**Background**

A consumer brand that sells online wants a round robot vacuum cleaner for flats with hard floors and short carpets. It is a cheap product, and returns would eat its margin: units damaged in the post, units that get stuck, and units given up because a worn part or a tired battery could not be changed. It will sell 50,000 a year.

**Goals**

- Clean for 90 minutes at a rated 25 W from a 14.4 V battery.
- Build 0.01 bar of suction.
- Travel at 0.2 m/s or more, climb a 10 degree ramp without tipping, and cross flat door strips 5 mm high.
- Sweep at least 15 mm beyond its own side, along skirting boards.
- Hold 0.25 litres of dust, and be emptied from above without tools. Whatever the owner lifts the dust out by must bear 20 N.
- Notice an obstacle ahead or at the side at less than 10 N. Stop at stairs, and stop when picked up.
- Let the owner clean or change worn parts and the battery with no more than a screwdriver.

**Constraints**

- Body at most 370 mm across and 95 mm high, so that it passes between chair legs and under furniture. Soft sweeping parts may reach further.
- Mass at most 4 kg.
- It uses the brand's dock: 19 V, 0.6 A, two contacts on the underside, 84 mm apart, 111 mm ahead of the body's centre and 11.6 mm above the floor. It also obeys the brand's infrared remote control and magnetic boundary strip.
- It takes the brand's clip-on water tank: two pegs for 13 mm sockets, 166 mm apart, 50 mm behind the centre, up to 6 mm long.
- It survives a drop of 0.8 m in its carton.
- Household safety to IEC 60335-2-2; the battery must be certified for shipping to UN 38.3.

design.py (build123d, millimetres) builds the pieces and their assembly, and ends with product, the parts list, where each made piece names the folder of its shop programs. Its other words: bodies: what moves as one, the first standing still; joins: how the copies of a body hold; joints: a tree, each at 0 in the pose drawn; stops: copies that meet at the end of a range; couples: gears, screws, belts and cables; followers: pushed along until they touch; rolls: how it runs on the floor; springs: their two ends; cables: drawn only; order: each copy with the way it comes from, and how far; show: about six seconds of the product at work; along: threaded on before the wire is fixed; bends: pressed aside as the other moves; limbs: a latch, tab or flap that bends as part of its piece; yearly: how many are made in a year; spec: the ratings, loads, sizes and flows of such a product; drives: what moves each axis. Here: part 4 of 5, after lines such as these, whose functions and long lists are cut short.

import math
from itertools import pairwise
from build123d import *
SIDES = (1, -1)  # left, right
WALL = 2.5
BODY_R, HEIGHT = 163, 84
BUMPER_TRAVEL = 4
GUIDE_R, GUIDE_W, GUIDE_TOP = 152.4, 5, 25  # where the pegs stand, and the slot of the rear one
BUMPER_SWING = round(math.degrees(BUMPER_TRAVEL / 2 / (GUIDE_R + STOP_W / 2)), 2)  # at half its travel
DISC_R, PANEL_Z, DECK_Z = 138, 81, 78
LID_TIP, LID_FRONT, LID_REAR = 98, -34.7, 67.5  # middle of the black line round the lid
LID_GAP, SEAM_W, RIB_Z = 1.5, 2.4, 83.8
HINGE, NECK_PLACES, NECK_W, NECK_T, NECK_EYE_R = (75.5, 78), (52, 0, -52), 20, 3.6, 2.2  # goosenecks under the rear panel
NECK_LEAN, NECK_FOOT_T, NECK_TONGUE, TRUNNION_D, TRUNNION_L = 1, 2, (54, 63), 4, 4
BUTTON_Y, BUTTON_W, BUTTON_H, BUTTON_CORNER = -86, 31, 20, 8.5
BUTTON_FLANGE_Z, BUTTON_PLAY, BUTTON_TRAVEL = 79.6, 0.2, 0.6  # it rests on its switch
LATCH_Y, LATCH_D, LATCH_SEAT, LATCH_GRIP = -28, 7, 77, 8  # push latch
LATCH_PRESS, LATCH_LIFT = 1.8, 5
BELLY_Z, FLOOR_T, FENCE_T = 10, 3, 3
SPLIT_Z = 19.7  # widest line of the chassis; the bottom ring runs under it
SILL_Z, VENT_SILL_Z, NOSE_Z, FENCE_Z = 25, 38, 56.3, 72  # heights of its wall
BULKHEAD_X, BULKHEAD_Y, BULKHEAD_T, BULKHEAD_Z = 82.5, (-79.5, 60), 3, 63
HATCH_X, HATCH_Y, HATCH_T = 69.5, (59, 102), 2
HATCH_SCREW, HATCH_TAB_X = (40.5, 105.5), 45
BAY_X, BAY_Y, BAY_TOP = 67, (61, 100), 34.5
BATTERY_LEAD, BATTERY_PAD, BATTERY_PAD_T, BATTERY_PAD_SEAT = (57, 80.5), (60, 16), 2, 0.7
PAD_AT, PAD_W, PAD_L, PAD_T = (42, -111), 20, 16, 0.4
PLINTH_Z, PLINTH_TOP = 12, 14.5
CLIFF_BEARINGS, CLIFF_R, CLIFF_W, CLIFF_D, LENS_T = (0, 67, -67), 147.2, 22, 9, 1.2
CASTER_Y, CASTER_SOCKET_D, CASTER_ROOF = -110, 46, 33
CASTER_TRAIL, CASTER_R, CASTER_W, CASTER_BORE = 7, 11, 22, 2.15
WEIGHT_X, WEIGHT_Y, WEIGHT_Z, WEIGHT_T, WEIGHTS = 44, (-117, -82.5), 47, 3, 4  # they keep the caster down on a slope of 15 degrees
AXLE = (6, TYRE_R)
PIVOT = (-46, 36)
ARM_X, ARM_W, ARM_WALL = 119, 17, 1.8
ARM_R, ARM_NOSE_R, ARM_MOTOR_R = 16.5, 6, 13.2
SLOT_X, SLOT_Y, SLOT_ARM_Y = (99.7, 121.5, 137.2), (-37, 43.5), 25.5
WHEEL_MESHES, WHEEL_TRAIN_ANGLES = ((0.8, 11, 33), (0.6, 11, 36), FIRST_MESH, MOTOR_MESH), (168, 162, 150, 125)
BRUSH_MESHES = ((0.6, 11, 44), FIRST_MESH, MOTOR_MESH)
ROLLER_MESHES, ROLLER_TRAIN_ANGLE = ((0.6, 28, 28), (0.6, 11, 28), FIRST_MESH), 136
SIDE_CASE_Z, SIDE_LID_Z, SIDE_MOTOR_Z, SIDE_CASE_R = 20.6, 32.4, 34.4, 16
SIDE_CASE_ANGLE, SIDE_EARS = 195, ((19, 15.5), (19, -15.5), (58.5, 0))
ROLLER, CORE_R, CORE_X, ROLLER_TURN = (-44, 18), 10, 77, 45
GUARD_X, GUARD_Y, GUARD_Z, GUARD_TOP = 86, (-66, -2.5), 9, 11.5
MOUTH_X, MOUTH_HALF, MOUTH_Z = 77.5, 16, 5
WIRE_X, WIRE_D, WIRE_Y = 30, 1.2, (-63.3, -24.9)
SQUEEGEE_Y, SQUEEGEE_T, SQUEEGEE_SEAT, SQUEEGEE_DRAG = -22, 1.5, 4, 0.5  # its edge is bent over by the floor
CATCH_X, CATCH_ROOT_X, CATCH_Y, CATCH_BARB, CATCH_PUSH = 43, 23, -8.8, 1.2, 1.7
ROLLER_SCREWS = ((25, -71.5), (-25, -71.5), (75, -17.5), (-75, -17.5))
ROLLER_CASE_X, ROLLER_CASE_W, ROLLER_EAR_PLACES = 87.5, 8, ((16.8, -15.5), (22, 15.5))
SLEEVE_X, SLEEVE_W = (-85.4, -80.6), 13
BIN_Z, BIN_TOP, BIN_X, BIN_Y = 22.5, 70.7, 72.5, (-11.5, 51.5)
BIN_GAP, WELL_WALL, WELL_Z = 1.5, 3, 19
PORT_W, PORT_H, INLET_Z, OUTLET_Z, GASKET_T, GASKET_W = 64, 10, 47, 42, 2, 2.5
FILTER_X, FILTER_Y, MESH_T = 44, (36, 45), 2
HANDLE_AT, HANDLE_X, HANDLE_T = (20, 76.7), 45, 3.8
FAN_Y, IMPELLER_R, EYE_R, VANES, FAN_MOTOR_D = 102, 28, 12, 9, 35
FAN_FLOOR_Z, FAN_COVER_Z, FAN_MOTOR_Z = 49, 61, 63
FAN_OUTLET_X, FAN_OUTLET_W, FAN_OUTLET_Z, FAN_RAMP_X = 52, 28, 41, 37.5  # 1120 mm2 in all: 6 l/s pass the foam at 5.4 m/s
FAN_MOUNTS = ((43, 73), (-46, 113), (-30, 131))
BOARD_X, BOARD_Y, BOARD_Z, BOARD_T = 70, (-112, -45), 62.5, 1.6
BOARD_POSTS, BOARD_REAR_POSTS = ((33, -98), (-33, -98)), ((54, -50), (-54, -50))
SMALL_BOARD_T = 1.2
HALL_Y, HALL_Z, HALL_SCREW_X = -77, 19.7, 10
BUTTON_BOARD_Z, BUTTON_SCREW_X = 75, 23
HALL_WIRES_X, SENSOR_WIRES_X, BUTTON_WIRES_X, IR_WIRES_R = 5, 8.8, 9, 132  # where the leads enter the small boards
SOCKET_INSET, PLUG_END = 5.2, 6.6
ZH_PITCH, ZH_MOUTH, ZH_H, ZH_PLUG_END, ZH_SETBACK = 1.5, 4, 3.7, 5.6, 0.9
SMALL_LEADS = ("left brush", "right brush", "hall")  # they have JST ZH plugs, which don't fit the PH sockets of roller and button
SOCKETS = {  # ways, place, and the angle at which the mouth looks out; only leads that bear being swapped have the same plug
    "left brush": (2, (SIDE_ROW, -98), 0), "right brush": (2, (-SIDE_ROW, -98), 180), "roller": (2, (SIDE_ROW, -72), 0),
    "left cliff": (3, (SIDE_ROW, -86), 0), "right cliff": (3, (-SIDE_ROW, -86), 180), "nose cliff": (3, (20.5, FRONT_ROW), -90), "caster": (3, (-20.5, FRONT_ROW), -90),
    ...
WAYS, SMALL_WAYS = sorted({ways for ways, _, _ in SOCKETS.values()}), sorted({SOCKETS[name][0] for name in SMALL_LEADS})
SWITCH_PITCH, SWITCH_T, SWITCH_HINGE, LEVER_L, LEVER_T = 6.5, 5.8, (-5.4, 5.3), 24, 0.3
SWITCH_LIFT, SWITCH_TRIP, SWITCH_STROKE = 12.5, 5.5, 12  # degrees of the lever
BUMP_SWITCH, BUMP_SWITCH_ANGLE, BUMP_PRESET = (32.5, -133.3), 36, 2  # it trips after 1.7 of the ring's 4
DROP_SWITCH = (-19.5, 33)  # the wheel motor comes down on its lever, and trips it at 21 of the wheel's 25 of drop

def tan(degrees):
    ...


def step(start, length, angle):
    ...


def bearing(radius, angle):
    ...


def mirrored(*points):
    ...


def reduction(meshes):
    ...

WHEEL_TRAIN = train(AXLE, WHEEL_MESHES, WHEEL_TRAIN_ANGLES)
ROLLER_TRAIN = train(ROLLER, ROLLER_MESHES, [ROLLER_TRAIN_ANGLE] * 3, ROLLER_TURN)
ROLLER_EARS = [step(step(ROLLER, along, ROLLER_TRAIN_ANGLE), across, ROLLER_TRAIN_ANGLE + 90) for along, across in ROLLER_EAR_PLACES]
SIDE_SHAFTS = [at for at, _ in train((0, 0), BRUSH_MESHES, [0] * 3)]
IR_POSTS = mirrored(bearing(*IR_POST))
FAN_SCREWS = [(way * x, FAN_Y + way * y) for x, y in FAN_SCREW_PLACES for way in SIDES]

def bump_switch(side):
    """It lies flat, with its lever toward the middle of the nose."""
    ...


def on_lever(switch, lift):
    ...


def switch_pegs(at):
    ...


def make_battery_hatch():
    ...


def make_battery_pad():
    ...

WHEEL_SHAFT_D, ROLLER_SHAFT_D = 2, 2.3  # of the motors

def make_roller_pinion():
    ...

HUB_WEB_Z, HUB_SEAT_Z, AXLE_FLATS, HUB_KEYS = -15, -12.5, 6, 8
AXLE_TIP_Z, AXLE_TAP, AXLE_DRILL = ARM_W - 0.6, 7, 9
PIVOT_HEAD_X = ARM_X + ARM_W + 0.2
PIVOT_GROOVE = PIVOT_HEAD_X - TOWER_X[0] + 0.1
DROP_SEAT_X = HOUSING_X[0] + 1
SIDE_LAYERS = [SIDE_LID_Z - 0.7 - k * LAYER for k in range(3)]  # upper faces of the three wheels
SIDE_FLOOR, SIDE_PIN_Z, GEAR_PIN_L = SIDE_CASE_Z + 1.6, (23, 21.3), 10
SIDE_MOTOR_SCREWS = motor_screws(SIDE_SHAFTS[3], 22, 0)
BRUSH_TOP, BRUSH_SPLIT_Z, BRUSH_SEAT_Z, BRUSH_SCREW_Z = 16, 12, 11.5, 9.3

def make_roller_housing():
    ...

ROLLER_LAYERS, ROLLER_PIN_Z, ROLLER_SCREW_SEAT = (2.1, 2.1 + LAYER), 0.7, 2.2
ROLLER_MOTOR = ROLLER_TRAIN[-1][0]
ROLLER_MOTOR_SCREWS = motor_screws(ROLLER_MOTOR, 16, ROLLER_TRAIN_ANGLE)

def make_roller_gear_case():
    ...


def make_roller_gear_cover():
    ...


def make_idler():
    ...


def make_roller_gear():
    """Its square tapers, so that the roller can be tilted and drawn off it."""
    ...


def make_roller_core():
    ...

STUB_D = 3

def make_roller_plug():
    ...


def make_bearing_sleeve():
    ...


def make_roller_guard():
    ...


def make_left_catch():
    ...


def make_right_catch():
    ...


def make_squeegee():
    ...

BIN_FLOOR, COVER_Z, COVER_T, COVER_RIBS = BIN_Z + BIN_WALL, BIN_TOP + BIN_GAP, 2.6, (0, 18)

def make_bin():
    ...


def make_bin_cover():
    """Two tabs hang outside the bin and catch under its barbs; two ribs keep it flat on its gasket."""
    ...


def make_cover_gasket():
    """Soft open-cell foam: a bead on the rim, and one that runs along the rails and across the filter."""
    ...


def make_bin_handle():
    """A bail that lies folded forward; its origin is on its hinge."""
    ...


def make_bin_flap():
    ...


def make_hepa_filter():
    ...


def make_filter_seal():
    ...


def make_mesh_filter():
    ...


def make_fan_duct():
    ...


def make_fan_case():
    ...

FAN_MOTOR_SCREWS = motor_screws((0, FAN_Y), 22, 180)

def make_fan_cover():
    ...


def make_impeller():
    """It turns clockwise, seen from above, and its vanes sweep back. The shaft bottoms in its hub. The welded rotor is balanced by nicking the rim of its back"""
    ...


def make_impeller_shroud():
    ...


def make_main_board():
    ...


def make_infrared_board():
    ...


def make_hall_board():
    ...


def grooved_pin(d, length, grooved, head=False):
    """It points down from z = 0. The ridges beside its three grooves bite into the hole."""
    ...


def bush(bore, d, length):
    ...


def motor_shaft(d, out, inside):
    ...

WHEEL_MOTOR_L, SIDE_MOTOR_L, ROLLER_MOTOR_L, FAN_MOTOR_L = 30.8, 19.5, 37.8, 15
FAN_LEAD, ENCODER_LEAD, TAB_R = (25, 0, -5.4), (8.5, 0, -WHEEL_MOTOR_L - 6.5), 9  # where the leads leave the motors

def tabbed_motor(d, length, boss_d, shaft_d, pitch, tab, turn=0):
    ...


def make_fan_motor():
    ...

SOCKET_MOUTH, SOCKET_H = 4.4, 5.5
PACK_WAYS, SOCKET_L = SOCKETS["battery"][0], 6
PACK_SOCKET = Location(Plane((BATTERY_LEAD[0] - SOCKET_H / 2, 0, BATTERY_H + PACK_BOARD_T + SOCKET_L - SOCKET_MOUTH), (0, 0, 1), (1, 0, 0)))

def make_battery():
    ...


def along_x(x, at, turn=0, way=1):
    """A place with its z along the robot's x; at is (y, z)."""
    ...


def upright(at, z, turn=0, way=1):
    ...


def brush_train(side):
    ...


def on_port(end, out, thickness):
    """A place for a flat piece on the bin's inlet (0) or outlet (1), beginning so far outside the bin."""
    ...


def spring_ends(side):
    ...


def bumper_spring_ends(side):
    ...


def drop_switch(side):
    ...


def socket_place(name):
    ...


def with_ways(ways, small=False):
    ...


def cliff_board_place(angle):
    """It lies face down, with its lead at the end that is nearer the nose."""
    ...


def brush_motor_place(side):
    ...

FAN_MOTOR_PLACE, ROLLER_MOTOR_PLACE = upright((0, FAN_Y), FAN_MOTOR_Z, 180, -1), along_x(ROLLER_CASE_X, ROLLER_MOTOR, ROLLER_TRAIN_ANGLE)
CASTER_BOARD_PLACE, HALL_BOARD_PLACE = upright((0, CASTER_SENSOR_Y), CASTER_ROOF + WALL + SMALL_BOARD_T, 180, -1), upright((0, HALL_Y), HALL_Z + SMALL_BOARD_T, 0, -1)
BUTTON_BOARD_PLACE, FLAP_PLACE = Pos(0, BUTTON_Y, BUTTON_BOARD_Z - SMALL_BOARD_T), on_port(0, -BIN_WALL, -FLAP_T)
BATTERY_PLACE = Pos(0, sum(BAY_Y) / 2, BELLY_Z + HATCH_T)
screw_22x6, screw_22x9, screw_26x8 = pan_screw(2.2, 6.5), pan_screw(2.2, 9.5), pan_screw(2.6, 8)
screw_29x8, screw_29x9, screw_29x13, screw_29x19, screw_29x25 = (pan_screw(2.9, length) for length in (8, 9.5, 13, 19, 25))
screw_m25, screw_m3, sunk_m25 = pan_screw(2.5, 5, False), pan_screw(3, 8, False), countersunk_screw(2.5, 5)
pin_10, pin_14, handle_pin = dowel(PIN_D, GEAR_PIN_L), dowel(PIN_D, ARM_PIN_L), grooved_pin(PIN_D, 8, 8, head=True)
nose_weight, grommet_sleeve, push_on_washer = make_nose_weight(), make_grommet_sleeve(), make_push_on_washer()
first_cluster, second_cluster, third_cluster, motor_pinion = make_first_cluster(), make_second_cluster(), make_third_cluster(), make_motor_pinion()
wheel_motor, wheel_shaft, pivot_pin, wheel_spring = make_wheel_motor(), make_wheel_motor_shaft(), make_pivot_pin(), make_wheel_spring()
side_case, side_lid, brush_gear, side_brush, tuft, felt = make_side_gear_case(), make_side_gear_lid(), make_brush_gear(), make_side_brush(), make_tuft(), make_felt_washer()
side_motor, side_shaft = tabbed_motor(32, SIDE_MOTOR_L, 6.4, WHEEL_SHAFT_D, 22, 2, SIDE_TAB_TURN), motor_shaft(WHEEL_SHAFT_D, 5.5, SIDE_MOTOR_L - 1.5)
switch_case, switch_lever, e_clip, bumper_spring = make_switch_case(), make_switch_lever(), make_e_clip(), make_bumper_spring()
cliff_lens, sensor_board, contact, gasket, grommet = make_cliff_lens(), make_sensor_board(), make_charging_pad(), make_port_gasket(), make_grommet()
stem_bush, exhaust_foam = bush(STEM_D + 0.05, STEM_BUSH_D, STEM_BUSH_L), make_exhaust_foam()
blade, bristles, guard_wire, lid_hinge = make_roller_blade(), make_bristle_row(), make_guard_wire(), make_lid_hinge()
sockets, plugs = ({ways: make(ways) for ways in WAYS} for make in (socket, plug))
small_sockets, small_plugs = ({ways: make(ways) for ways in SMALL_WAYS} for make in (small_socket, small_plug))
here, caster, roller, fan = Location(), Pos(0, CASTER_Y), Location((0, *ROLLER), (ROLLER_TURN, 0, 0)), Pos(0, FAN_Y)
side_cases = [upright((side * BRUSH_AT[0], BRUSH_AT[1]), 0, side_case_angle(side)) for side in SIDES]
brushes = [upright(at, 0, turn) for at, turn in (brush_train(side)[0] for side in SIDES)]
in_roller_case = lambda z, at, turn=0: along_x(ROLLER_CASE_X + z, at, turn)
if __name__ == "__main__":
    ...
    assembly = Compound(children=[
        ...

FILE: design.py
        *[along_x(side * (PIVOT_HEAD_X - PIVOT_GROOVE - 0.02), PIVOT, 0, -side) * e_clip for side in SIDES],  # Pivot clip
        *[Location(Plane(eye, (1, 0, 0), Vector(anchor) - Vector(eye))) * wheel_spring for eye, anchor in map(spring_ends, SIDES)],  # Wheel spring
        *[drop_switch(side) * switch_case for side in SIDES],  # Drop switch
        *[on_lever(drop_switch(side), SWITCH_LIFT) * switch_lever for side in SIDES],  # Drop switch lever
        *[along_x(side * (DROP_SEAT_X - SWITCH_T), switch_pegs(DROP_SWITCH)[1], 0, -side) * push_on_washer for side in SIDES],  # Switch washer

        *[place * side_case for place in side_cases],  # Side gear case
        *[place * side_lid for place in side_cases],  # Side gear lid
        *[place * Pos(*ear, SIDE_MOTOR_Z) * screw_29x13 for place in side_cases for ear in SIDE_EARS],  # Side case screw
        *[brush_motor_place(side) * side_motor for side in SIDES],  # Brush motor
        *[brush_motor_place(side) * side_shaft for side in SIDES],  # Brush motor shaft
        *[place * upright(at, SIDE_LID_Z, 0, -1) * screw_m25 for place in side_cases for at in SIDE_MOTOR_SCREWS],  # Brush motor screw
        *[upright(at, SIDE_LID_Z + 0.1, turn, -1) * motor_pinion for at, turn in (brush_train(side)[3] for side in SIDES)],  # Motor pinion
        *[upright(at, SIDE_LAYERS[0], turn, -1) * first_cluster for at, turn in (brush_train(side)[2] for side in SIDES)],  # First cluster
        *[upright(at, SIDE_LAYERS[1], turn, -1) * second_cluster for at, turn in (brush_train(side)[1] for side in SIDES)],  # Second cluster
        *[place * Pos(*at, foot) * pin_10 for place in side_cases for at, foot in zip(SIDE_SHAFTS[2:0:-1], SIDE_PIN_Z)],  # Side gear pin
        *[place * brush_gear for place in brushes],  # Brush gear
        *[place * Pos(0, 0, BRUSH_TOP) * felt for place in brushes],  # Felt washer
        *[place * side_brush for place in brushes],  # Side brush
        *[place * Rot(0, 0, 120 * k) * tuft for place in brushes for k in range(3)],  # Tuft
        *[place * upright((0, 0), BRUSH_SCREW_Z, 0, -1) * screw_26x8 for place in brushes],  # Brush screw

        here * make_roller_housing(),  # Roller housing-1
        *[Pos(*at, 22.7) * screw_29x9 for at in ROLLER_SCREWS],  # Roller housing screw
        roller * make_roller_core(),  # Roller core-1
        *[roller * Rot(turn, 0, 0) * blade for turn in (0, 180)],  # Roller blade
        *[roller * Rot(turn, 0, 0) * bristles for turn in (90, 270)],  # Bristle row
        along_x(-CORE_X, ROLLER) * make_roller_plug(),  # Roller plug-1
        along_x(SLEEVE_X[0] + 14.4, ROLLER) * grooved_pin(STUB_D, 14, 7),  # Roller stub-1
        along_x(SLEEVE_X[0], ROLLER) * make_bearing_sleeve(),  # Bearing sleeve-1
        along_x(SLEEVE_X[0] + 0.8, ROLLER) * bush(STUB_D + 0.03, 6, 4),  # Roller bush-1
        in_roller_case(0, (0, 0)) * make_roller_gear_case(),  # Roller gear case-1
        in_roller_case(0, (0, 0)) * make_roller_gear_cover(),  # Roller gear cover-1
        *[in_roller_case(ROLLER_CASE_W + 1.8, at) * screw_29x25 for at in ROLLER_EARS],  # Roller case screw
        ROLLER_MOTOR_PLACE * tabbed_motor(27.7, ROLLER_MOTOR_L, 10, ROLLER_SHAFT_D, 16, 4),  # Roller motor-1
        in_roller_case(0, ROLLER_MOTOR) * motor_shaft(ROLLER_SHAFT_D, 6, ROLLER_MOTOR_L - 1.5),  # Roller motor shaft-1
        *[in_roller_case(ROLLER_SCREW_SEAT, at) * screw_m25 for at in ROLLER_MOTOR_SCREWS],  # Roller motor screw
        in_roller_case(1.8, *ROLLER_TRAIN[3]) * make_roller_pinion(),  # Roller pinion-1
        in_roller_case(ROLLER_LAYERS[0], *ROLLER_TRAIN[2]) * second_cluster,  # Second cluster-5
        in_roller_case(ROLLER_LAYERS[1], *ROLLER_TRAIN[1]) * make_idler(),  # Idler-1
        in_roller_case(0, *ROLLER_TRAIN[0]) * make_roller_gear(),  # Roller gear-1
        *[in_roller_case(ROLLER_PIN_Z, at) * pin_10 for at, _ in ROLLER_TRAIN[1:3]],  # Roller gear pin
        here * make_roller_guard(),  # Roller guard-1
        *[Pos(side * WIRE_X, 0) * guard_wire for side in SIDES],  # Guard wire
        Location((0, SQUEEGEE_Y + SQUEEGEE_T / 2, MOUTH_Z), (90, 0, 0)) * make_squeegee(),  # Squeegee-1
        Location((0, CATCH_Y, 0), (90, 0, 0)) * make_left_catch(),  # Left catch-1
        Location((0, CATCH_Y, 0), (90, 0, 0)) * make_right_catch(),  # Right catch-1
        *[upright(at, GUARD_Z, 0, -1) * screw_22x6 for at in mirrored((CATCH_ROOT_X, CATCH_Y))],  # Catch screw

        here * make_bin(),  # Bin-1
        here * make_bin_cover(),  # Bin cover-1
        Pos(0, 0, COVER_Z - GASKET_T) * make_cover_gasket(),  # Cover gasket-1
        Pos(0, *HANDLE_AT) * make_bin_handle(),  # Bin handle-1
        *[along_x(side * HANDLE_X, HANDLE_AT, 0, side) * handle_pin for side in SIDES],  # Handle pin
        FLAP_PLACE * make_bin_flap(),  # Bin flap-1
        Pos(0, FILTER_Y[0], BIN_FLOOR) * make_mesh_filter(),  # Mesh filter-1
        Pos(0, FILTER_Y[0], BIN_FLOOR) * make_hepa_filter(),  # HEPA filter-1
        Pos(0, FILTER_Y[0], BIN_FLOOR) * make_filter_seal(),  # Filter seal-1
        *[on_port(end, out, way * GASKET_T) * gasket for end in (0, 1) for out, way in ((BIN_GAP, -1), (BIN_GAP + WELL_WALL, 1))],  # Port gasket
        here * make_fan_duct(),  # Fan duct-1
        here * make_fan_case(),  # Fan case-1
        here * make_fan_cover(),  # Fan cover-1
        *[Pos(*at, FAN_MOTOR_Z) * screw_22x6 for at in FAN_SCREWS],  # Fan cover screw
        FAN_MOTOR_PLACE * make_fan_motor(),  # Fan motor-1
        upright((0, FAN_Y), FAN_MOTOR_Z, 0, -1) * motor_shaft(3, 10, FAN_MOTOR_L - 1.5),  # Fan motor shaft-1
        *[upright(at, FAN_COVER_Z, 0, -1) * sunk_m25 for at in FAN_MOTOR_SCREWS],  # Fan motor screw
        fan * make_impeller(),  # Impeller-1
        fan * make_impeller_shroud(),  # Impeller shroud-1
        *[Pos(*at, FAN_FLOOR_Z + 1.5) * grommet for at in FAN_MOUNTS],  # Grommet
        *[Pos(*at, FAN_FLOOR_Z) * grommet_sleeve for at in FAN_MOUNTS],  # Grommet sleeve
        *[Pos(*at, FAN_FLOOR_Z + 3) * screw_29x13 for at in FAN_MOUNTS],  # Fan screw
        *[along_x(side * FAN_OUTLET_X, (FAN_Y + side * FAN_OUTLET_W / 2, (FAN_OUTLET_Z + FAN_MOTOR_Z) / 2 - 1), 0, side) * exhaust_foam for side in SIDES],  # Exhaust foam

        BATTERY_PLACE * make_battery(),  # Battery-1
        Pos(0, sum(BAY_Y) / 2, BAY_TOP - WALL + BATTERY_PAD_SEAT - BATTERY_PAD_T) * make_battery_pad(),  # Battery pad-1
        here * make_battery_hatch(),  # Battery hatch-1
        *[upright(at, BELLY_Z + 0.7, 0, -1) * screw_29x8 for at in mirrored(HATCH_SCREW)],  # Hatch screw
        *[Pos(*at, PLINTH_Z - PAD_T) * contact for at in mirrored(PAD_AT)],  # Charging pad
        Pos(0, 0, BOARD_Z) * make_main_board(),  # Main board-1
        *[Pos(*at, BOARD_Z + BOARD_T) * screw_22x9 for at in BOARD_POSTS + BOARD_REAR_POSTS],  # Main board screw
        *[socket_place(name) * sockets[2] for name in with_ways(2)],  # Socket 2 way
        *[socket_place(name) * plugs[2] for name in with_ways(2)],  # Plug 2 way
        *[socket_place(name) * sockets[3] for name in with_ways(3)],  # Socket 3 way
        *[socket_place(name) * plugs[3] for name in with_ways(3)],  # Plug 3 way
        *[socket_place(name) * sockets[4] for name in with_ways(4)],  # Socket 4 way

        *[socket_place(name) * plugs[4] for name in with_ways(4)],  # Plug 4 way
        *[socket_place(name) * sockets[5] for name in with_ways(5)],  # Socket 5 way
        *[socket_place(name) * plugs[5] for name in with_ways(5)],  # Plug 5 way
        *[socket_place(name) * sockets[6] for name in with_ways(6)],  # Socket 6 way
        *[socket_place(name) * plugs[6] for name in with_ways(6)],  # Plug 6 way
        BATTERY_PLACE * PACK_SOCKET * plugs[PACK_WAYS],  # Plug 6 way-2
        *[socket_place(name) * sockets[7] for name in with_ways(7)],  # Socket 7 way
        *[socket_place(name) * plugs[7] for name in with_ways(7)],  # Plug 7 way
        *[socket_place(name) * sockets[12] for name in with_ways(12)],  # Socket 12 way
        *[socket_place(name) * plugs[12] for name in with_ways(12)],  # Plug 12 way
        *[socket_place(name) * small_sockets[2] for name in with_ways(2, True)],  # Small socket 2 way
        *[socket_place(name) * small_plugs[2] for name in with_ways(2, True)],  # Small plug 2 way
        *[socket_place(name) * small_sockets[3] for name in with_ways(3, True)],  # Small socket 3 way
        *[socket_place(name) * small_plugs[3] for name in with_ways(3, True)],  # Small plug 3 way
        Pos(0, 0, NOSE_Z) * make_infrared_board(),  # Infrared board-1
        *[Pos(*at, NOSE_Z + SMALL_BOARD_T) * screw_22x6 for at in IR_POSTS],  # Infrared board screw
        *[upright(bearing(CLIFF_R, angle), SPLIT_Z, angle) * cliff_lens for angle in CLIFF_BEARINGS],  # Cliff lens
        *[cliff_board_place(angle) * sensor_board for angle in CLIFF_BEARINGS],  # Cliff board
        CASTER_BOARD_PLACE * sensor_board,  # Caster board-1
        HALL_BOARD_PLACE * make_hall_board(),  # Hall board-1
        *[Pos(*at, HALL_Z + SMALL_BOARD_T) * screw_22x6 for at in mirrored((HALL_SCREW_X, HALL_Y))],  # Hall board screw
    ])


# ---------------------------------------------------------------- product

UP, DOWN, LEFT, RIGHT, AHEAD, BACK = [0, 0, 1], [0, 0, -1], [1, 0, 0], [-1, 0, 0], [0, -1, 0], [0, 1, 0]
HANDS = ((1, "left", 1), (2, "right", -1))  # number of the copy, name, side
WHITE, BLACK, GREY, NATURAL, FOAM = "#f0f0f0 plastic", "#161616 plastic", "#55585c plastic", "#efe9da plastic", "dark grey foam"


def made(name, material, finish, folder=None, **more):
    return {name: {"folder": folder or name.lower().replace(" ", "_"), "material": material, "finish": finish, **more}}


def bought(name, *pieces, **more):
    return {piece: {"bought": name, **more} for piece in pieces}


def motor(piece, name, grams, shaft_grams, pitch):
    holes = [{"male": False, "d": 2.5, "pitch": 0.45, "from": [0, way * pitch / 2, 0], "to": [0, way * pitch / 2, -4]} for way in SIDES]
    name += ", knurled shaft"
    return {**bought(name, piece, material="steel", finish="zinc steel", grams=grams - shaft_grams, threads=holes), **bought(name, f"{piece} shaft", material="steel", finish="steel", grams=shaft_grams)}


def copies(piece, count, group=1):
    """The copies of a piece that make up the first, second, ... group of that many."""
    return [f"{piece}-{(group - 1) * count + k + 1}" for k in range(count)]


def put(names, way=None, travel=30, **more):
    return {"put": [names] if isinstance(names, str) else names, **({"from": way, "travel": travel} if way else {}), **more}


def group(name, *steps):
    return {"group": name, "steps": list(steps)}


def hinge(name, on, at, axis, **more):
    return {"name": name, "type": "hinge", "on": on, "moves": name, "at": list(at), "axis": list(axis), **more}


def slide(name, on, at, axis, travel, **more):
    return {"name": name, "type": "slide", "on": on, "moves": name, "at": list(at), "axis": axis, "range": travel, **more}


def geared(bodies, gears, meshes):
    """The couples of a gear train; bodies and gears are listed from the output to the motor."""
    return [{"follows": bodies[k + 1], "drive": bodies[k], "ratio": -wheel / pinion, "between": [gears[k + 1], gears[k]]} for k, (_, pinion, wheel) in enumerate(meshes)]


def arm_drop():
    """The angle at which the arm's lower edge lands on the front of its slot."""
    to_edge, to_axle = ((y - PIVOT[0], z - PIVOT[1]) for y, z in ((SLOT_Y[0], SPLIT_Z), AXLE))
    edge = math.atan2(to_edge[1], to_edge[0]) + math.asin(ARM_NOSE_R / math.hypot(*to_edge))
    belly = math.atan2(to_axle[1], to_axle[0]) - math.asin((ARM_R - ARM_NOSE_R) / math.hypot(*to_axle))
    return round(math.degrees(belly - edge), 1)


def lid_opening():
    """The angle at which the goosenecks meet the edge of the rear panel."""
    ahead, above = HINGE[0] - LID_REAR - LID_GAP - 0.2, PANEL_Z - HINGE[1]
    return round(90 - NECK_LEAN + math.degrees(math.atan2(above, ahead) - math.asin(NECK_EYE_R / math.hypot(ahead, above))), 1)


ARM_DROP, LID_OPEN = arm_drop(), lid_opening()
LID_PRESS = -round(math.degrees(LATCH_PRESS / (HINGE[0] - LATCH_Y)), 2)
WHEEL_MOTOR_NAME = "brushed DC motor 370, 12 V, 6500 rpm, 2.5 mN m, stall 1.4 A, with Hall encoder"
SWITCH_NAME = "snap-action detector switch with long hinge lever, 12.8 x 6.5 x 5.8, 0.1 N, 30 V 0.1 A, solder pins"
LATCH_NAME = "miniature magnetic push latch 7 x 17, snap-in, 1.5 mm to release, 5 mm travel, holds 4 N, with strike"
FILTER_NAME = "HEPA filter cassette 84 x 43 x 9, pleated paper, with foam edge seal"
TACT_NAME = "tactile switch 6 x 6 x 4.3, surface mount, 1.6 N"

pieces = {
    **made("Chassis", "PC-ABS V0", BLACK), **made("Top frame", "PC-ABS V0", BLACK), **made("Battery hatch", "PC-ABS V0", BLACK),
    **made("Front panel", "PC-ABS", WHITE), **made("Rear panel", "PC-ABS", WHITE), **made("Lid", "PC-ABS", WHITE), **made("Lid hinge", "PC-ABS", BLACK), **made("Button", "PC-ABS", WHITE),
    **made("Bumper shell", "PC-ABS", WHITE), **made("Bottom ring", "PC-ABS", WHITE), **made("Window", "PC", "#0e0d0d plastic"), **made("Bumper strip", "rubber NR", "black rubber"),
    **made("Bumper spring", "stainless steel 304", "stainless steel"), **made("Wheel spring", "spring steel", "zinc steel"),
    **made("Caster cup", "acetal (POM)", BLACK), **made("Caster roller", "PA6", BLACK), **made("Caster stem", "cold-heading steel C10C", "zinc steel"),
    **made("Nose weight", "galvanised steel DX51D", "zinc steel"),
    **made("Left gear arm", "PA6-GF30", BLACK), **made("Right gear arm", "PA6-GF30", BLACK), **made("Left arm cover", "PA6-GF30", BLACK), **made("Right arm cover", "PA6-GF30", BLACK),
    **made("Left wheel housing", "PA6-GF30", BLACK), **made("Right wheel housing", "PA6-GF30", BLACK), **made("Pivot pin", "cold-heading steel C10C", "zinc steel"),
    **made("Motor pinion", "PA6", NATURAL), **made("Roller pinion", "brass C360", "brass"),
    **made("First cluster", "acetal (POM)", NATURAL), **made("Second cluster", "PA6", NATURAL), **made("Third cluster", "acetal (POM)", NATURAL), **made("Wheel gear", "PA6", NATURAL),
    **made("Brush gear", "acetal (POM)", NATURAL), **made("Idler", "acetal (POM)", NATURAL), **made("Roller gear", "PA6", NATURAL),
    **made("Wheel axle", "free-cutting steel 11SMnPb30", "steel", threads=[{"male": False, "d": 3, "pitch": 0.5, "from": [0, 0, HUB_SEAT_Z], "to": [0, 0, HUB_SEAT_Z + AXLE_TAP]}]),
    **made("Wheel hub", "ABS", BLACK), **made("Tyre", "rubber NR", "black rubber"),
    **made("Side gear case", "PA6-GF30", BLACK), **made("Side gear lid", "PA6-GF30", BLACK), **made("Side brush", "TPU", BLACK), **made("Felt washer", "felt", "dark grey felt"),
    **made("Roller housing", "PC-ABS", BLACK), **made("Roller gear case", "PA6-GF30", BLACK), **made("Roller gear cover", "PA6-GF30", BLACK),
    **made("Roller core", "ABS", BLACK), **made("Roller blade", "rubber NR", "dark grey rubber"), **made("Roller plug", "ABS", BLACK), **made("Bearing sleeve", "rubber NBR", "black rubber"),
    **made("Roller guard", "PC", "#242424 plastic"), **made("Guard wire", "stainless steel 304", "stainless steel"), **made("Squeegee", "rubber NR", "black rubber"),
    **made("Left catch", "acetal (POM)", "#f04e23 plastic"), **made("Right catch", "acetal (POM)", "#f04e23 plastic"),
    **made("Bin", "PC", "clear"), **made("Bin cover", "PC", "clear"), **made("Bin handle", "acetal (POM)", GREY), **made("Bin flap", "rubber NR", "black rubber"),
    **made("Port gasket", "foam", FOAM), **made("Cover gasket", "foam", FOAM), **made("Exhaust foam", "foam", FOAM), **made("Battery pad", "foam", FOAM),
    **made("Fan duct", "PBT-GF30", GREY), **made("Fan case", "PBT-GF30", GREY), **made("Fan cover", "PBT-GF30", GREY), **made("Impeller", "ABS", NATURAL), **made("Impeller shroud", "ABS", NATURAL),
    **made("Charging pad", "brass C260", "nickel", set=True), **made("Cliff lens", "PC", "#1c1418 plastic"),
    **made("Main board", "FR4", "green"), **made("Infrared board", "FR4", "green"), **made("Button board", "FR4", "green"), **made("Hall board", "FR4", "green"),
    **made("Cliff board", "FR4", "green", "sensor_board"), **made("Caster board", "FR4", "green", "sensor_board"),
    **motor("Wheel motor", WHEEL_MOTOR_NAME, 60, 3, 17),
    **motor("Brush motor", "brushed DC motor 500, 12 V, 5800 rpm, 2.5 mN m at 0.2 A, stall 6 mN m", 37, 0.6, 22),
    **motor("Roller motor", "brushed DC motor 385, 12 V 8 W, 9500 rpm, 8 mN m, stall 4.3 A", 76, 1.4, 16),
    **motor("Fan motor", "brushless DC motor 35 x 15, 14.4 V 12 W, 15000 rpm, with driver, speed signal and ball bearings", 52, 1.3, 22),
    **bought("lithium-ion battery pack 4S 18650, 14.4 V 3000 mAh, with protection board, fuse, thermistor and JST PH socket", "Battery", material="lithium cells", finish="#2a62c9 plastic", grams=220),
    **bought(SWITCH_NAME, "Bumper switch", "Drop switch", material="pbt", finish="black plastic", grams=0.5),
    **bought(SWITCH_NAME, "Bumper switch lever", "Drop switch lever", material="stainless steel 301", finish="stainless steel", grams=0.1),
    **bought(TACT_NAME, "Tact switch", material="pa6", finish="black plastic", grams=0.25), **bought(TACT_NAME, "Tact plunger", material="pom", finish="grey plastic", grams=0.03),
    **bought(LATCH_NAME, "Push latch", "Latch plunger", material="pom", finish="black plastic", grams=0.8), **bought(LATCH_NAME, "Latch strike", material="steel", finish="zinc steel", grams=0.4),
    **bought(FILTER_NAME, "HEPA filter", material="paper", finish="white paper", grams=7), **bought(FILTER_NAME, "Filter seal", material="foam", finish=FOAM, grams=0.3),
    **bought("nylon mesh filter 88 x 45 in its frame, with grip and pegs", "Mesh filter", material="nylon", finish="light grey plastic", grams=3),
    **bought("nylon bristle tuft 60 mm", "Tuft", material="nylon", finish="black plastic", grams=0.3, flexible=True),
    **bought("nylon bristle strip 152 x 12", "Bristle row", material="nylon", finish="black plastic", grams=2, flexible=True),
    **bought("sintered bronze bush 8 x 12 x 8", "Axle bush", material="sintered bronze", finish="bronze", grams=3.3),
    **bought("sintered bronze bush 4 x 7 x 4, oiled", "Stem bush", material="sintered bronze", finish="bronze", grams=0.7),
    **bought("sintered bronze bush 3 x 6 x 4", "Roller bush", material="sintered bronze", finish="bronze", grams=0.6),
    **bought("rubber grommet for a 6 mm hole, 6 x 4, 1.5 mm panel", "Grommet", material="rubber", finish="black rubber", grams=0.23),
    **bought("flanged brass spacer 4 x 4, bore 3.1, flange 8", "Grommet sleeve", material="brass", finish="brass", grams=0.35),
    **bought("push-on retaining clip for a 2 mm peg, 6 x 0.2", "Switch washer", material="spring steel", finish="blackened steel", grams=0.04, flexible=True),
    **bought("DIN6799 3.2", "Stem clip", "Pivot clip"),
    **bought("ISO2338 2x10", "Roller gear pin", "Side gear pin"), **bought("ISO2338 2x14", "Arm gear pin"),
    **bought("grooved pin 2 x 8, round head, steel, ISO 8746", "Handle pin", material="mild steel", finish="zinc steel", grams=0.25),
    **bought("axle pin 2 x 32, steel, grooved at one end", "Caster axle", material="mild steel", finish="zinc steel", grams=0.78),
    **bought("grooved pin 3 x 14, half-length grooves, steel, ISO 8745", "Roller stub", material="mild steel", finish="steel", grams=0.76),
    **bought("TAPPING 2.2x6.5", "Button board screw", "Fan cover screw", "Infrared board screw", "Hall board screw", "Catch screw"),
    **bought("TAPPING 2.2x9.5", "Ring screw", "Arm screw", "Main board screw"), **bought("TAPPING 2.6x8", "Brush screw"), **bought("TAPPING 2.9x8", "Hatch screw"),
    **bought("TAPPING 2.9x9.5", "Housing screw", "Roller housing screw"), **bought("TAPPING 2.9x13", "Deep screw", "Side case screw", "Fan screw"),
    **bought("TAPPING 2.9x19", "Weight screw"), **bought("TAPPING 2.9x25", "Roller case screw"),
    # the machine screws carry a locking patch, which their names leave out
    **bought("ISO7045 M3x8", "Hub screw"), **bought("ISO7045 M2.5x5", "Wheel motor screw", "Brush motor screw", "Roller motor screw"), **bought("ISO10642 M2.5x5", "Fan motor screw"),
}
for ways in WAYS:
    pieces |= bought(f"JST PH header, {ways} ways, side entry, surface mount, 2 A", f"Socket {ways} way", material="pa6", finish=NATURAL, grams=round(0.1 + 0.05 * ways, 2))
    pieces |= bought(f"JST PH keyed housing, {ways} ways, with crimped contacts", f"Plug {ways} way", material="pa6", finish=WHITE, grams=round(0.05 + 0.06 * ways, 2))
for ways in SMALL_WAYS:
    pieces |= bought(f"JST ZH header, {ways} ways, side entry, surface mount, 1 A", f"Small socket {ways} way", material="pa6", finish=NATURAL, grams=round(0.05 + 0.03 * ways, 2))
    pieces |= bought(f"JST ZH keyed housing, {ways} ways, with crimped contacts", f"Small plug {ways} way", material="pa6", finish=WHITE, grams=round(0.02 + 0.03 * ways, 2))
PLUG_KINDS = [(ways, False) for ways in WAYS] + [(ways, True) for ways in SMALL_WAYS]
SOCKET_COPIES, PLUG_COPIES = ([name for ways, small in PLUG_KINDS for name in copies(f"{names[small]} {ways} way", len(with_ways(ways, small)))]
                              for names in (("Socket", "Small socket"), ("Plug", "Small plug")))
SOCKET_ANGLES = [SOCKETS[name][2] for kind in PLUG_KINDS for name in with_ways(*kind)]
NECK_COPIES, PACK_PLUG = copies("Lid hinge", len(NECK_PLACES)), f"Plug {PACK_WAYS} way-2"

bodies = {
    "chassis": ["Chassis-1"],
    "bumper": ["Bumper shell-1", "Window-1", "Bumper strip-1", "Bottom ring-1", *copies("Ring screw", 10)],
    "lid": ["Lid-1", "Latch strike-1", *NECK_COPIES],
    "latch": ["Latch plunger-1"],
    "button": ["Button-1"],
    "button switch": ["Tact plunger-1"],
    "bin": ["Bin-1", "Bin cover-1", "Cover gasket-1", "Bin flap-1", "Mesh filter-1", "HEPA filter-1", "Filter seal-1"],
    "bin handle": ["Bin handle-1", *copies("Handle pin", 2)],
    "caster": ["Caster cup-1", "Caster stem-1", "Stem clip-1", "Caster axle-1"],
    "caster roller": ["Caster roller-1"],
    "roller": ["Roller core-1", *copies("Roller blade", 2), *copies("Bristle row", 2), "Roller plug-1", "Roller stub-1", "Roller gear-1"],
    "roller idler": ["Idler-1"],
    "roller cluster": ["Second cluster-5"],
    "roller rotor": ["Roller motor shaft-1", "Roller pinion-1"],
    "fan": ["Fan motor shaft-1", "Impeller-1", "Impeller shroud-1"],
}
roller_bodies = ["roller", "roller idler", "roller cluster", "roller rotor"]
joints = [
    {"name": "bumper", "type": "turn-slide", "on": "chassis", "moves": "bumper", "at": [0, GUIDE_R, GUIDE_TOP - 2], "axis": BACK, "about": UP,
     "range": {"slide": [0, BUMPER_TRAVEL], "turn": [-BUMPER_SWING, BUMPER_SWING]}, "after": {"bumper.slide": BUMPER_TRAVEL / 2}},
    hinge("lid", "chassis", (0, *HINGE), RIGHT, range=[LID_PRESS, LID_OPEN], holds_by="hand"),  # the latch's magnet keeps it shut, and its weight open
    slide("latch", "chassis", (0, LATCH_Y, LATCH_SEAT), DOWN, [-LATCH_LIFT, LATCH_PRESS]),  # it stays in until it is pressed again
    slide("button", "chassis", (0, BUTTON_Y, PANEL_Z), DOWN, [-BUTTON_PLAY, BUTTON_TRAVEL]),
    slide("button switch", "chassis", (0, BUTTON_Y, BUTTON_BOARD_Z + 3.5), DOWN, [0, BUTTON_TRAVEL]),  # it clicks after 0.25, and its board gives the rest
    slide("bin", "chassis", (0, HANDLE_AT[0], BIN_Z), UP, [0, HEIGHT - BIN_Z], comes_out=True, holds_by="hand", after={"lid": LID_OPEN}),
    hinge("bin handle", "bin", (0, *HANDLE_AT), RIGHT, range=[0, 180], after={"lid": LID_OPEN}),
    hinge("caster", "chassis", (0, CASTER_Y, CASTER_ROOF + 5), UP),
    hinge("caster roller", "caster", (0, CASTER_Y + CASTER_TRAIL, CASTER_R), LEFT),
    hinge("fan", "chassis", (0, FAN_Y, FAN_MOTOR_Z), DOWN),
    *[hinge(name, "chassis", (ROLLER_CASE_X + 4, *at), LEFT) for name, (at, _) in zip(roller_bodies, ROLLER_TRAIN)],
]
couples = geared(roller_bodies, ["Roller gear-1", "Idler-1", "Second cluster-5", "Roller pinion-1"], ROLLER_MESHES)
stops = [
    {"joint": "bumper.slide", "at": 0, "between": ["Bottom ring-1", "Chassis-1"]}, {"joint": "bumper.slide", "at": BUMPER_TRAVEL, "between": ["Bottom ring-1", "Chassis-1"]},
    {"joint": "lid", "at": LID_OPEN, "between": ["Lid hinge-1", "Rear panel-1"]}, {"joint": "bin", "at": 0, "between": ["Bin-1", "Top frame-1"]},
    *[{"joint": "bin handle", "at": angle, "between": ["Bin handle-1", "Bin cover-1"]} for angle in (0, 180)],
    {"joint": "button", "at": -BUTTON_PLAY, "between": ["Button-1", "Front panel-1"]}, {"joint": "button", "at": BUTTON_TRAVEL, "between": ["Button-1", "Top frame-1"]},
]
followers = [
    {"joint": "latch", "between": ["Latch plunger-1", "Latch strike-1"], "toward": -1},
    {"joint": "button switch", "between": ["Tact plunger-1", "Button-1"], "toward": -1},
]
springs = []
# rated torque: the motor's, by the reduction, at 90% a mesh; peak: at the driver's current limit, or at stall for the side brushes
drives = [
    {"joint": "roller", "by": ["Roller motor-1", "Roller motor shaft-1"], "rated": 0.044, "peak": 0.09, "speed": round(9500 * 6 / reduction(ROLLER_MESHES))},
    {"joint": "fan", "by": ["Fan motor-1", "Fan motor shaft-1"], "rated": 0.005, "peak": 0.012, "speed": 15000 * 6},
]
joins = [
    ["Window-1", "Bumper shell-1", "glue"], ["Bumper strip-1", "Bumper shell-1", "glue"],
    ["Front panel-1", "Top frame-1", "glue"], ["Rear panel-1", "Top frame-1", "glue"], ["Push latch-1", "Top frame-1", "snap"], ["Latch strike-1", "Lid-1", "glue"],
    *[[name, "Lid-1", "weld"] for name in NECK_COPIES],
    ["Tact switch-1", "Button board-1", "solder"], ["Caster board-1", "Chassis-1", "glue"],
    *[[name, "Chassis-1", "press"] for name in copies("Stem bush", 2)], ["Caster stem-1", "Caster cup-1", "press"], ["Caster axle-1", "Caster cup-1", "press"],
    ["Roller plug-1", "Roller core-1", "weld"], ["Roller stub-1", "Roller plug-1", "press"], ["Roller bush-1", "Bearing sleeve-1", "press"], ["Roller pinion-1", "Roller motor shaft-1", "press"],
    ["Squeegee-1", "Roller guard-1", "glue"], ["Battery pad-1", "Chassis-1", "glue"],
    ["Bin cover-1", "Bin-1", "snap"], ["Cover gasket-1", "Bin cover-1", "glue"], ["Bin flap-1", "Bin-1", "glue"], ["Mesh filter-1", "HEPA filter-1", "press"],
    ["Fan duct-1", "Fan case-1", "weld"], ["Impeller shroud-1", "Impeller-1", "weld"], ["Impeller-1", "Fan motor shaft-1", "press"],
    *[[name, "Fan case-1", "glue"] for name in copies("Exhaust foam", 2)], *[[name, "Roller gear case-1", "press"] for name in copies("Roller gear pin", 2)],
    *[[name, "Top frame-1", "glue"] for name in copies("Port gasket", 4)],
    *[[name, "Main board-1", "solder"] for name in SOCKET_COPIES],
    *[[*pair, "press"] for pair in zip(PLUG_COPIES, SOCKET_COPIES)], [PACK_PLUG, "Battery-1", "press"],  # a plug is held by its friction lock
    *[join for k in (1, 2, 3) for join in ([f"Cliff lens-{k}", "Chassis-1", "glue"], [f"Cliff board-{k}", "Chassis-1", "glue"])],
]
modules = []
for n, hand, side in HANDS:
    out, inward = [side, 0, 0], [-side, 0, 0]
    arm, cover, housing, catch = (f"{hand.title()} {piece}-1" for piece in ("gear arm", "arm cover", "wheel housing", "catch"))
    wheel_bodies = [f"{hand} {name}" for name in ("wheel", "wheel cluster 3", "wheel cluster 2", "wheel cluster 1", "wheel rotor")]
    wheel_gears = [f"{piece}-{n}" for piece in ("Wheel gear", "Third cluster", "Second cluster", "First cluster", "Motor pinion")]
    brush_bodies = [f"{hand} {name}" for name in ("brush", "brush cluster 2", "brush cluster 1", "brush rotor")]
    brush_gears = [f"Brush gear-{n}", *[f"{piece}-{n + 2}" for piece in ("Second cluster", "First cluster", "Motor pinion")]]
    bodies |= {
        f"{hand} arm": [arm, cover, f"Wheel motor-{n}", f"Axle bush-{n}", *copies("Arm screw", 3, n), *copies("Wheel motor screw", 2, n), *copies("Arm gear pin", 3, n)],
        **{name: [gear] for name, gear in zip(wheel_bodies + brush_bodies, wheel_gears + brush_gears)},
        f"{hand} bumper switch": [f"Bumper switch lever-{n}"], f"{hand} drop switch": [f"Drop switch lever-{n}"],
    }
    bodies[f"{hand} wheel"] += [f"Wheel axle-{n}", f"Wheel hub-{n}", f"Tyre-{n}", f"Hub screw-{n}"]
    bodies[f"{hand} wheel rotor"] += [f"Wheel motor shaft-{n}"]
    bodies[f"{hand} brush"] += [f"Side brush-{n}", f"Brush screw-{n}", f"Felt washer-{n}", *copies("Tuft", 3, n)]
    bodies[f"{hand} brush rotor"] += [f"Brush motor shaft-{n}"]
    lever_hinge = lambda switch: (switch * Pos(*SWITCH_HINGE, SWITCH_T / 2)).position
    joints += [
        hinge(f"{hand} arm", "chassis", (side * ARM_X, *PIVOT), RIGHT, range=[0, ARM_DROP], lifted=True),
        *[hinge(name, f"{hand} arm", (side * (ARM_X + 4), *at), LEFT) for name, (at, _) in zip(wheel_bodies, WHEEL_TRAIN)],
        *[hinge(name, "chassis", (*at, SIDE_LAYERS[1]), [0, 0, -side]) for name, (at, _) in zip(brush_bodies, brush_train(side))],
        hinge(f"{hand} bumper switch", "chassis", lever_hinge(bump_switch(side)), [0, 0, -side], range=[-BUMP_PRESET, SWITCH_STROKE - BUMP_PRESET]),
        hinge(f"{hand} drop switch", "chassis", lever_hinge(drop_switch(side)), LEFT, range=[0, SWITCH_STROKE]),
    ]
    couples += geared(wheel_bodies, wheel_gears, WHEEL_MESHES) + geared(brush_bodies, brush_gears, BRUSH_MESHES)
    stops += [{"joint": f"{hand} arm", "at": 0, "between": [arm, housing]}, {"joint": f"{hand} arm", "at": ARM_DROP, "between": [arm, "Chassis-1"]}]
    followers += [
        {"joint": f"{hand} bumper switch", "between": [f"Bumper switch lever-{n}", "Bottom ring-1"], "toward": -1},
        {"joint": f"{hand} drop switch", "between": [f"Drop switch lever-{n}", f"Wheel motor-{n}"], "toward": -1},
    ]
    springs += [
        {"copy": f"Wheel spring-{n}", "from": [f"{hand} arm", spring_ends(side)[0]], "to": ["chassis", spring_ends(side)[1]]},
        {"copy": f"Bumper spring-{n}", "from": ["chassis", bumper_spring_ends(side)[0]], "to": ["bumper", bumper_spring_ends(side)[1]]},
    ]
    drives += [
        {"joint": f"{hand} wheel", "by": [f"Wheel motor-{n}", f"Wheel motor shaft-{n}"], "rated": 0.14, "peak": 0.4, "speed": round(6500 * 6 / reduction(WHEEL_MESHES))},
        {"joint": f"{hand} brush", "by": [f"Brush motor-{n}", f"Brush motor shaft-{n}"], "rated": 0.06, "peak": 0.15, "speed": round(5800 * 6 / reduction(BRUSH_MESHES))},
    ]
    joins += [
        [f"Handle pin-{n}", "Bin handle-1", "press"], [f"Switch washer-{n}", "Chassis-1", "clamp"], [f"Switch washer-{n + 2}", housing, "clamp"],
        [f"Charging pad-{n}", "Chassis-1", "stake"],  # its tabs are folded over
        [f"Axle bush-{n}", arm, "press"], [f"Wheel gear-{n}", f"Wheel axle-{n}", "press"],
        [wheel_gears[-1], f"Wheel motor shaft-{n}", "press"], [brush_gears[-1], f"Brush motor shaft-{n}", "press"],
        [f"Roller blade-{n}", "Roller core-1", "glue"], [f"Bristle row-{n}", "Roller core-1", "glue"],
        *[[name, arm, "press"] for name in copies("Arm gear pin", 3, n)], *[[name, f"Side gear case-{n}", "press"] for name in copies("Side gear pin", 2, n)],
        [f"Guard wire-{n}", "Roller guard-1", "glue"], [catch, "Chassis-1", "snap"],
        *[[name, f"Side brush-{n}", "overmould"] for name in copies("Tuft", 3, n)],
    ]
    brush_turn = brush_train(side)[0][1]
    modules += [
        group(f"{hand} wheel motor", put([f"Wheel motor-{n}", f"Wheel motor shaft-{n}"]), put(wheel_gears[-1], out, 10)),
        group(f"{hand} wheel", put(f"Wheel hub-{n}"), put(f"Tyre-{n}", inward, 20)),
        group(f"{hand} axle", put(f"Wheel axle-{n}"), put(wheel_gears[0], out, 10)),
        group(f"{hand} arm", put(arm), put(f"Axle bush-{n}", inward, 12), put(copies("Arm gear pin", 3, n), out, 20), put(f"@{hand} wheel motor", inward, 20),
              put(copies("Wheel motor screw", 2, n), out, 20), *[put(gear, out, 20) for gear in wheel_gears[3:0:-1]], put(f"@{hand} axle", out, 35), put(cover, out, 15), put(copies("Arm screw", 3, n), out, 15),
              put(f"@{hand} wheel", inward, 45), put(f"Hub screw-{n}", inward, 20)),
        group(f"{hand} wheel module", put(housing), put(f"@{hand} arm", out, 60, turn={"at": [0, *PIVOT], "axis": RIGHT, "angle": ARM_DROP}), put(f"Pivot pin-{n}", out, 40), put(f"Pivot clip-{n}", AHEAD, 20),
              put([f"Drop switch-{n}", f"Drop switch lever-{n}"], inward, 20), put(f"Switch washer-{n + 2}", inward, 20), put(f"Wheel spring-{n}", out, 15)),
        group(f"{hand} brush motor", put([f"Brush motor-{n}", f"Brush motor shaft-{n}"]), put(brush_gears[-1], DOWN, 10), put(f"Side gear lid-{n}", DOWN, 15), put(copies("Brush motor screw", 2, n), DOWN, 15)),
        group(f"{hand} brush drive", put(f"Side gear case-{n}"), put(copies("Side gear pin", 2, n), UP, 15), *[put(gear, UP, 25) for gear in brush_gears[:3]], put(f"@{hand} brush motor", UP, 15)),
        group(f"{hand} brush", put(f"Side brush-{n}"), *[put(name, [*step((0, 0), 1, brush_turn + 120 * k), 0], 10) for k, name in enumerate(copies("Tuft", 3, n))], put(f"Felt washer-{n}", UP, 10)),
    ]

order = [
    *modules,
    group("caster", put("Caster cup-1"), put("Caster stem-1", UP, 15), put("Caster roller-1", DOWN, 25), put("Caster axle-1", LEFT, 40)),
    group("roller bearing", put("Bearing sleeve-1"), put("Roller bush-1", LEFT, 10)),
    group("roller", put("Roller core-1"), *[put(name, [0, *step((0, 0), 1, ROLLER_TURN + 90 * k)], 15) for k, name in enumerate(("Bristle row-2", "Roller blade-1", "Bristle row-1", "Roller blade-2"))],
          put("Roller plug-1", RIGHT, 15), put("Roller stub-1", RIGHT, 15), put("@roller bearing", RIGHT, 10)),
    group("roller motor", put(["Roller motor-1", "Roller motor shaft-1"]), put("Roller pinion-1", LEFT, 10)),
    group("roller drive", put("Roller gear case-1"), put(copies("Roller gear pin", 2), LEFT, 15), put("@roller motor", RIGHT, 20), put(copies("Roller motor screw", 2), LEFT, 15),
          put("Second cluster-5", LEFT, 15), put("Idler-1", LEFT, 15), put("Roller gear-1", LEFT, 30), put("Roller gear cover-1", LEFT, 10)),
    group("roller unit", put("Roller housing-1"), put("@roller drive", LEFT, 50), put(copies("Roller case screw", 2), LEFT, 28)),
    group("guard", put("Roller guard-1"), put(copies("Guard wire", 2), DOWN, 15), put("Squeegee-1", DOWN, 10), put(["Left catch-1", "Right catch-1"], UP, 15), put(copies("Catch screw", 2), DOWN, 10)),
    group("impeller", put("Impeller-1"), put("Impeller shroud-1", DOWN, 10)),
    group("fan rotor", put("Fan cover-1"), put(["Fan motor-1", "Fan motor shaft-1"], UP, 15), put(copies("Fan motor screw", 2), DOWN, 15), put("@impeller", DOWN, 15)),
    group("fan", put("Fan case-1"), put("Fan duct-1", DOWN, 10), put(copies("Grommet", 3), UP, 10), put(copies("Grommet sleeve", 3), UP, 15),
          put("@fan rotor", UP, 20), put(copies("Fan cover screw", len(FAN_SCREWS)), UP, 15), put("Exhaust foam-1", LEFT, 15), put("Exhaust foam-2", RIGHT, 15)),
    group("bin cover", put("Bin cover-1"), put("Bin handle-1", UP, 10), put("Handle pin-1", LEFT, 12), put("Handle pin-2", RIGHT, 12), put("Cover gasket-1", DOWN, 20)),
    group("filters", put(["HEPA filter-1", "Filter seal-1"]), put("Mesh filter-1", AHEAD, 10)),
    group("bin", put("Bin-1"), put("Bin flap-1", path=[[0, 5, 0], [0, 0, 45]]), put("@filters", UP, 55), put("@bin cover", UP, 25)),
    group("lid", put("Lid-1"), put(NECK_COPIES, DOWN, 10), put("Latch strike-1", DOWN, 10)),
    group("button board", put("Button board-1"), put(["Tact switch-1", "Tact plunger-1"], UP, 10)),
    group("top", put("Top frame-1"), put(["Port gasket-1", "Port gasket-4"], path=[[0, 6, 0], [0, 0, 0.5]]), put(["Port gasket-2", "Port gasket-3"], path=[[0, -6, 0], [0, 0, 0.5]]),
          put("@button board", DOWN, 20), put(copies("Button board screw", 2), DOWN, 15), put("Button-1", UP, 10), put("Front panel-1", UP, 10), put(["Push latch-1", "Latch plunger-1"], UP, 25)),
    group("bumper", put("Bumper shell-1"), put("Window-1", AHEAD, 160), put("Bumper strip-1", AHEAD, 160)),
    group("main board", put("Main board-1"), put(SOCKET_COPIES, UP, 10)),
    group("battery", put("Battery-1"), put(PACK_PLUG, UP, 10)),
    put("Chassis-1"),
    put(copies("Charging pad", 2), DOWN, 15), put("Battery pad-1", DOWN, 25),
    put(copies("Cliff lens", 3), DOWN, 15), put(copies("Cliff board", 3), UP, 50), put("Stem bush-1", DOWN, 30), put("Stem bush-2", UP, 20),
    put(["Caster board-1", "Hall board-1"], UP, 45), put(copies("Hall board screw", 2), UP, 45),
    *[put([f"Bumper switch-{n}", f"Bumper switch lever-{n}"], UP, 40) for n in (1, 2)], put(copies("Switch washer", 2), UP, 40),
    put("@caster", DOWN, 55), put("Stem clip-1", AHEAD, 15),
    put("@left brush drive", UP, 55), put("@right brush drive", UP, 55), put(copies("Side case screw", 6), UP, 35),
    *[put(name, UP, 25) for name in copies("Nose weight", WEIGHTS)], put(copies("Weight screw", 2), UP, 25),
    put("@roller unit", UP, 70), put(copies("Roller housing screw", 4), UP, 45),
    put("@left wheel module", UP, 80), put("@right wheel module", UP, 80), put(copies("Housing screw", 6), UP, 60),
    put("@fan", UP, 45), put(copies("Fan screw", 3), UP, 30),
    put("Infrared board-1", UP, 20), put(copies("Infrared board screw", 2), UP, 20), put("@main board", UP, 20), put(copies("Main board screw", 4), UP, 20),
    *[put([name for name, way in zip(PLUG_COPIES, SOCKET_ANGLES) if way == angle], path=[[*step((0, 0), 6, angle), 0], [0, 0, 15]]) for angle in (0, 90, 180, -90)],
    put("@top", UP, 65), put(copies("Deep screw", 6), DOWN, 60),
    put("@bin", UP, 65), put("@lid", UP, 15), put("Rear panel-1", UP, 10),
    # the springs are hooked in from above, in full view, before the shell covers them
    put("Bottom ring-1", DOWN, 30), put(copies("Bumper spring", 2), UP, 60), put("@bumper", UP, 65), put(copies("Ring screw", 10), DOWN, 20),
    # what the owner takes out from below
    put("@roller", path=[[-5, 0, -0.5], [0, 0, -40]], turn={"at": [CORE_X - 1, *ROLLER], "axis": AHEAD, "angle": 5.5}),
    put("@guard", path=[[0, *step((0, 0), 3.2, -10)], [0, 0, -15]], turn={"at": [0, GUARD_Y[0], BELLY_Z], "axis": RIGHT, "angle": 10}),
    put("@left brush", DOWN, 20), put("@right brush", DOWN, 20), put(copies("Brush screw", 2), DOWN, 20),
    put("@battery", DOWN, 35), put("Battery hatch-1", path=[[0, *step((0, 0), 4, -20)], [0, 0, -15]], turn={"at": [0, HATCH_Y[0], BELLY_Z], "axis": RIGHT, "angle": 20}), put(copies("Hatch screw", 2), DOWN, 15),
]


# ---------------------------------------------------------------- cables

SIGNAL_D, MOTOR_D, LOOM_D, BATTERY_D = 1, 1.2, 2.6, 3
BEND, WAY_PITCH = 3.8, 2  # radius in diameters; JST PH
LANE_X, LANE_Y, LANE_Z, LOOP_Z = BULKHEAD_X, -29.5, 71, 74.8
COLOURS = ("red", "yellow", "black", "white", "blue", "green", "orange", "brown", "grey", "purple", "pink", "light blue")


def on(place, *points):
    return [(place * Pos(*point)).position for point in points]


def row(count, pitch=WAY_PITCH):
    return [pitch * (k - (count - 1) / 2) for k in range(count)]


def from_plug(name, out, way=0):
    """Where a wire leaves its plug, and its first corner."""
    end, height = (ZH_PLUG_END, ZH_H) if name in SMALL_LEADS else (PLUG_END, SOCKET_H)
    return on(socket_place(name), (end, way, height / 2), (end + out, way, height / 2))


def cable(d, colour, corners, *last):
    """A cable that is laid on the chassis through corners, in arcs; it may go on to a last point on another body."""
    corners = [Vector(corner) for corner in corners]
    ways = [(b - a).normalized() for a, b in pairwise(corners)]
    points = [(corners[0], ways[0])]
    for corner, (before, after) in zip(corners[1:], pairwise(ways)):
        reach = BEND * d * tan(before.get_angle(after) / 2)
        points += [(corner - before * reach, before), (corner + after * reach, after)]
    through = [("chassis", *point) for point in [*points, (corners[-1], ways[-1])]] + list(last)
    return {"d": d, "finish": f"{colour} plastic", "through": [[body, [round(value, 2) for value in at], [round(value, 3) for value in way]] for body, at, way in through]}

def loom(name, d, out, corners, terminals, aside=0):
    """One wire from each way of a plug to its terminal; they run side by side through the corners. Their middle lies aside of the plug's."""
    middle = [*from_plug(name, out, aside), *map(Vector, corners), sum(terminals, Vector()) / len(terminals)]
    ways = [(b - a).normalized() for a, b in pairwise(middle)]
    wires = []
    for way, terminal, colour in zip(row(len(terminals), ZH_PITCH if name in SMALL_LEADS else WAY_PITCH), terminals, COLOURS if len(terminals) > 2 else ("black", "red")):
        wire = from_plug(name, 0, aside + way)[:1]
        for corner, (before, after) in zip(middle[1:], pairwise(ways)):
            wire.append(wire[-1] + before * (corner - wire[-1]).dot(before + after) / before.dot(before + after))
        wires.append(cable(d, colour, [*wire, terminal]))
    return wires


def board_holes(place, x=SENSOR_WIRES_X):
    return on(place, *[(x, y, 0) for y in row(3)])


def over(place, x, z):
    return (*tuple(on(place, (x, 0, 0))[0])[:2], z)


def motor_tabs(place, length):
    return on(place, (0, TAB_R, -length - 1.5), (0, -TAB_R, -length - 1.5))


def switch_pins(place):
    return on(place, (-5.08, -4.6, SWITCH_T / 2), (0, -4.6, SWITCH_T / 2))


def pad_tab(side):
    return side * PAD_AT[0], PAD_AT[1] - PAD_L / 2 + 1.6, PLINTH_TOP + PAD_T


# Electrics. Every lead is plugged into the main board (JST PH, 2 A a way). Battery, pads, fan, wheels and infrared board each have a number of ways of their own,
# and the side brushes and the magnet sensor have a smaller series (JST ZH, 1 A).
#   14.4 V, 1.75 A running, 4 A at the most: battery with its protection, two ways a pole and one for its thermistor ("battery"), 5 A fuse on the board
#   motor rail: the battery through a high-side switch, which the controller closes, and which the button and each wheel drop switch open by wire;
#     the brushed motors are pulsed down to 12 V
#   3.3 V, 0.3 A: step-down converter for the controller, encoders and sensors. The dock feeds it, or the battery through a latch that the button sets
#     and the controller holds; switched off, the robot takes 35 uA
#   19 V, 0.6 A: from the dock through the two pads ("pads") to a BQ24610, which charges with 0.6 A to 16.8 V by itself, and wakes a flat pack with 60 mA
#   wheel motors, 0.2 A, limited to 0.6 A: a DRV8870 bridge each; their encoders go to timer inputs, and the drop switches share the plug ("left wheel", "right wheel")
#   roller motor, 0.45 A, cut off at 1.5 A by its shunt and by a resettable fuse: low-side switch ("roller")
#   side brush motors, 0.1 A, cut off at 0.3 A by a shunt each: low-side switches; the right lead is soldered to its motor the other way round ("left brush", "right brush")
#   fan, 0.7 A: its own driver, with enable, speed and tacho lines ("fan")
#   bumper switches: inputs ("left bumper", "right bumper"); both close for a hit on the nose
#   cliff and caster sensors: pulsed diodes, read lit and dark, so that daylight drops out and a blinded sensor reads as a drop ("nose cliff", "left cliff", "right cliff", "caster")
#   magnet sensor: input ("hall"); wall sensors and four receivers: "infrared"; start and stop button with its lamp: "button"
# The leads of battery and button have slack to be unplugged outside. A bead of hot melt, not drawn, relieves each soldered end
nose_board, plug_x = cliff_board_place(0), {name: at[0] for name, (_, at, _) in SOCKETS.items()}
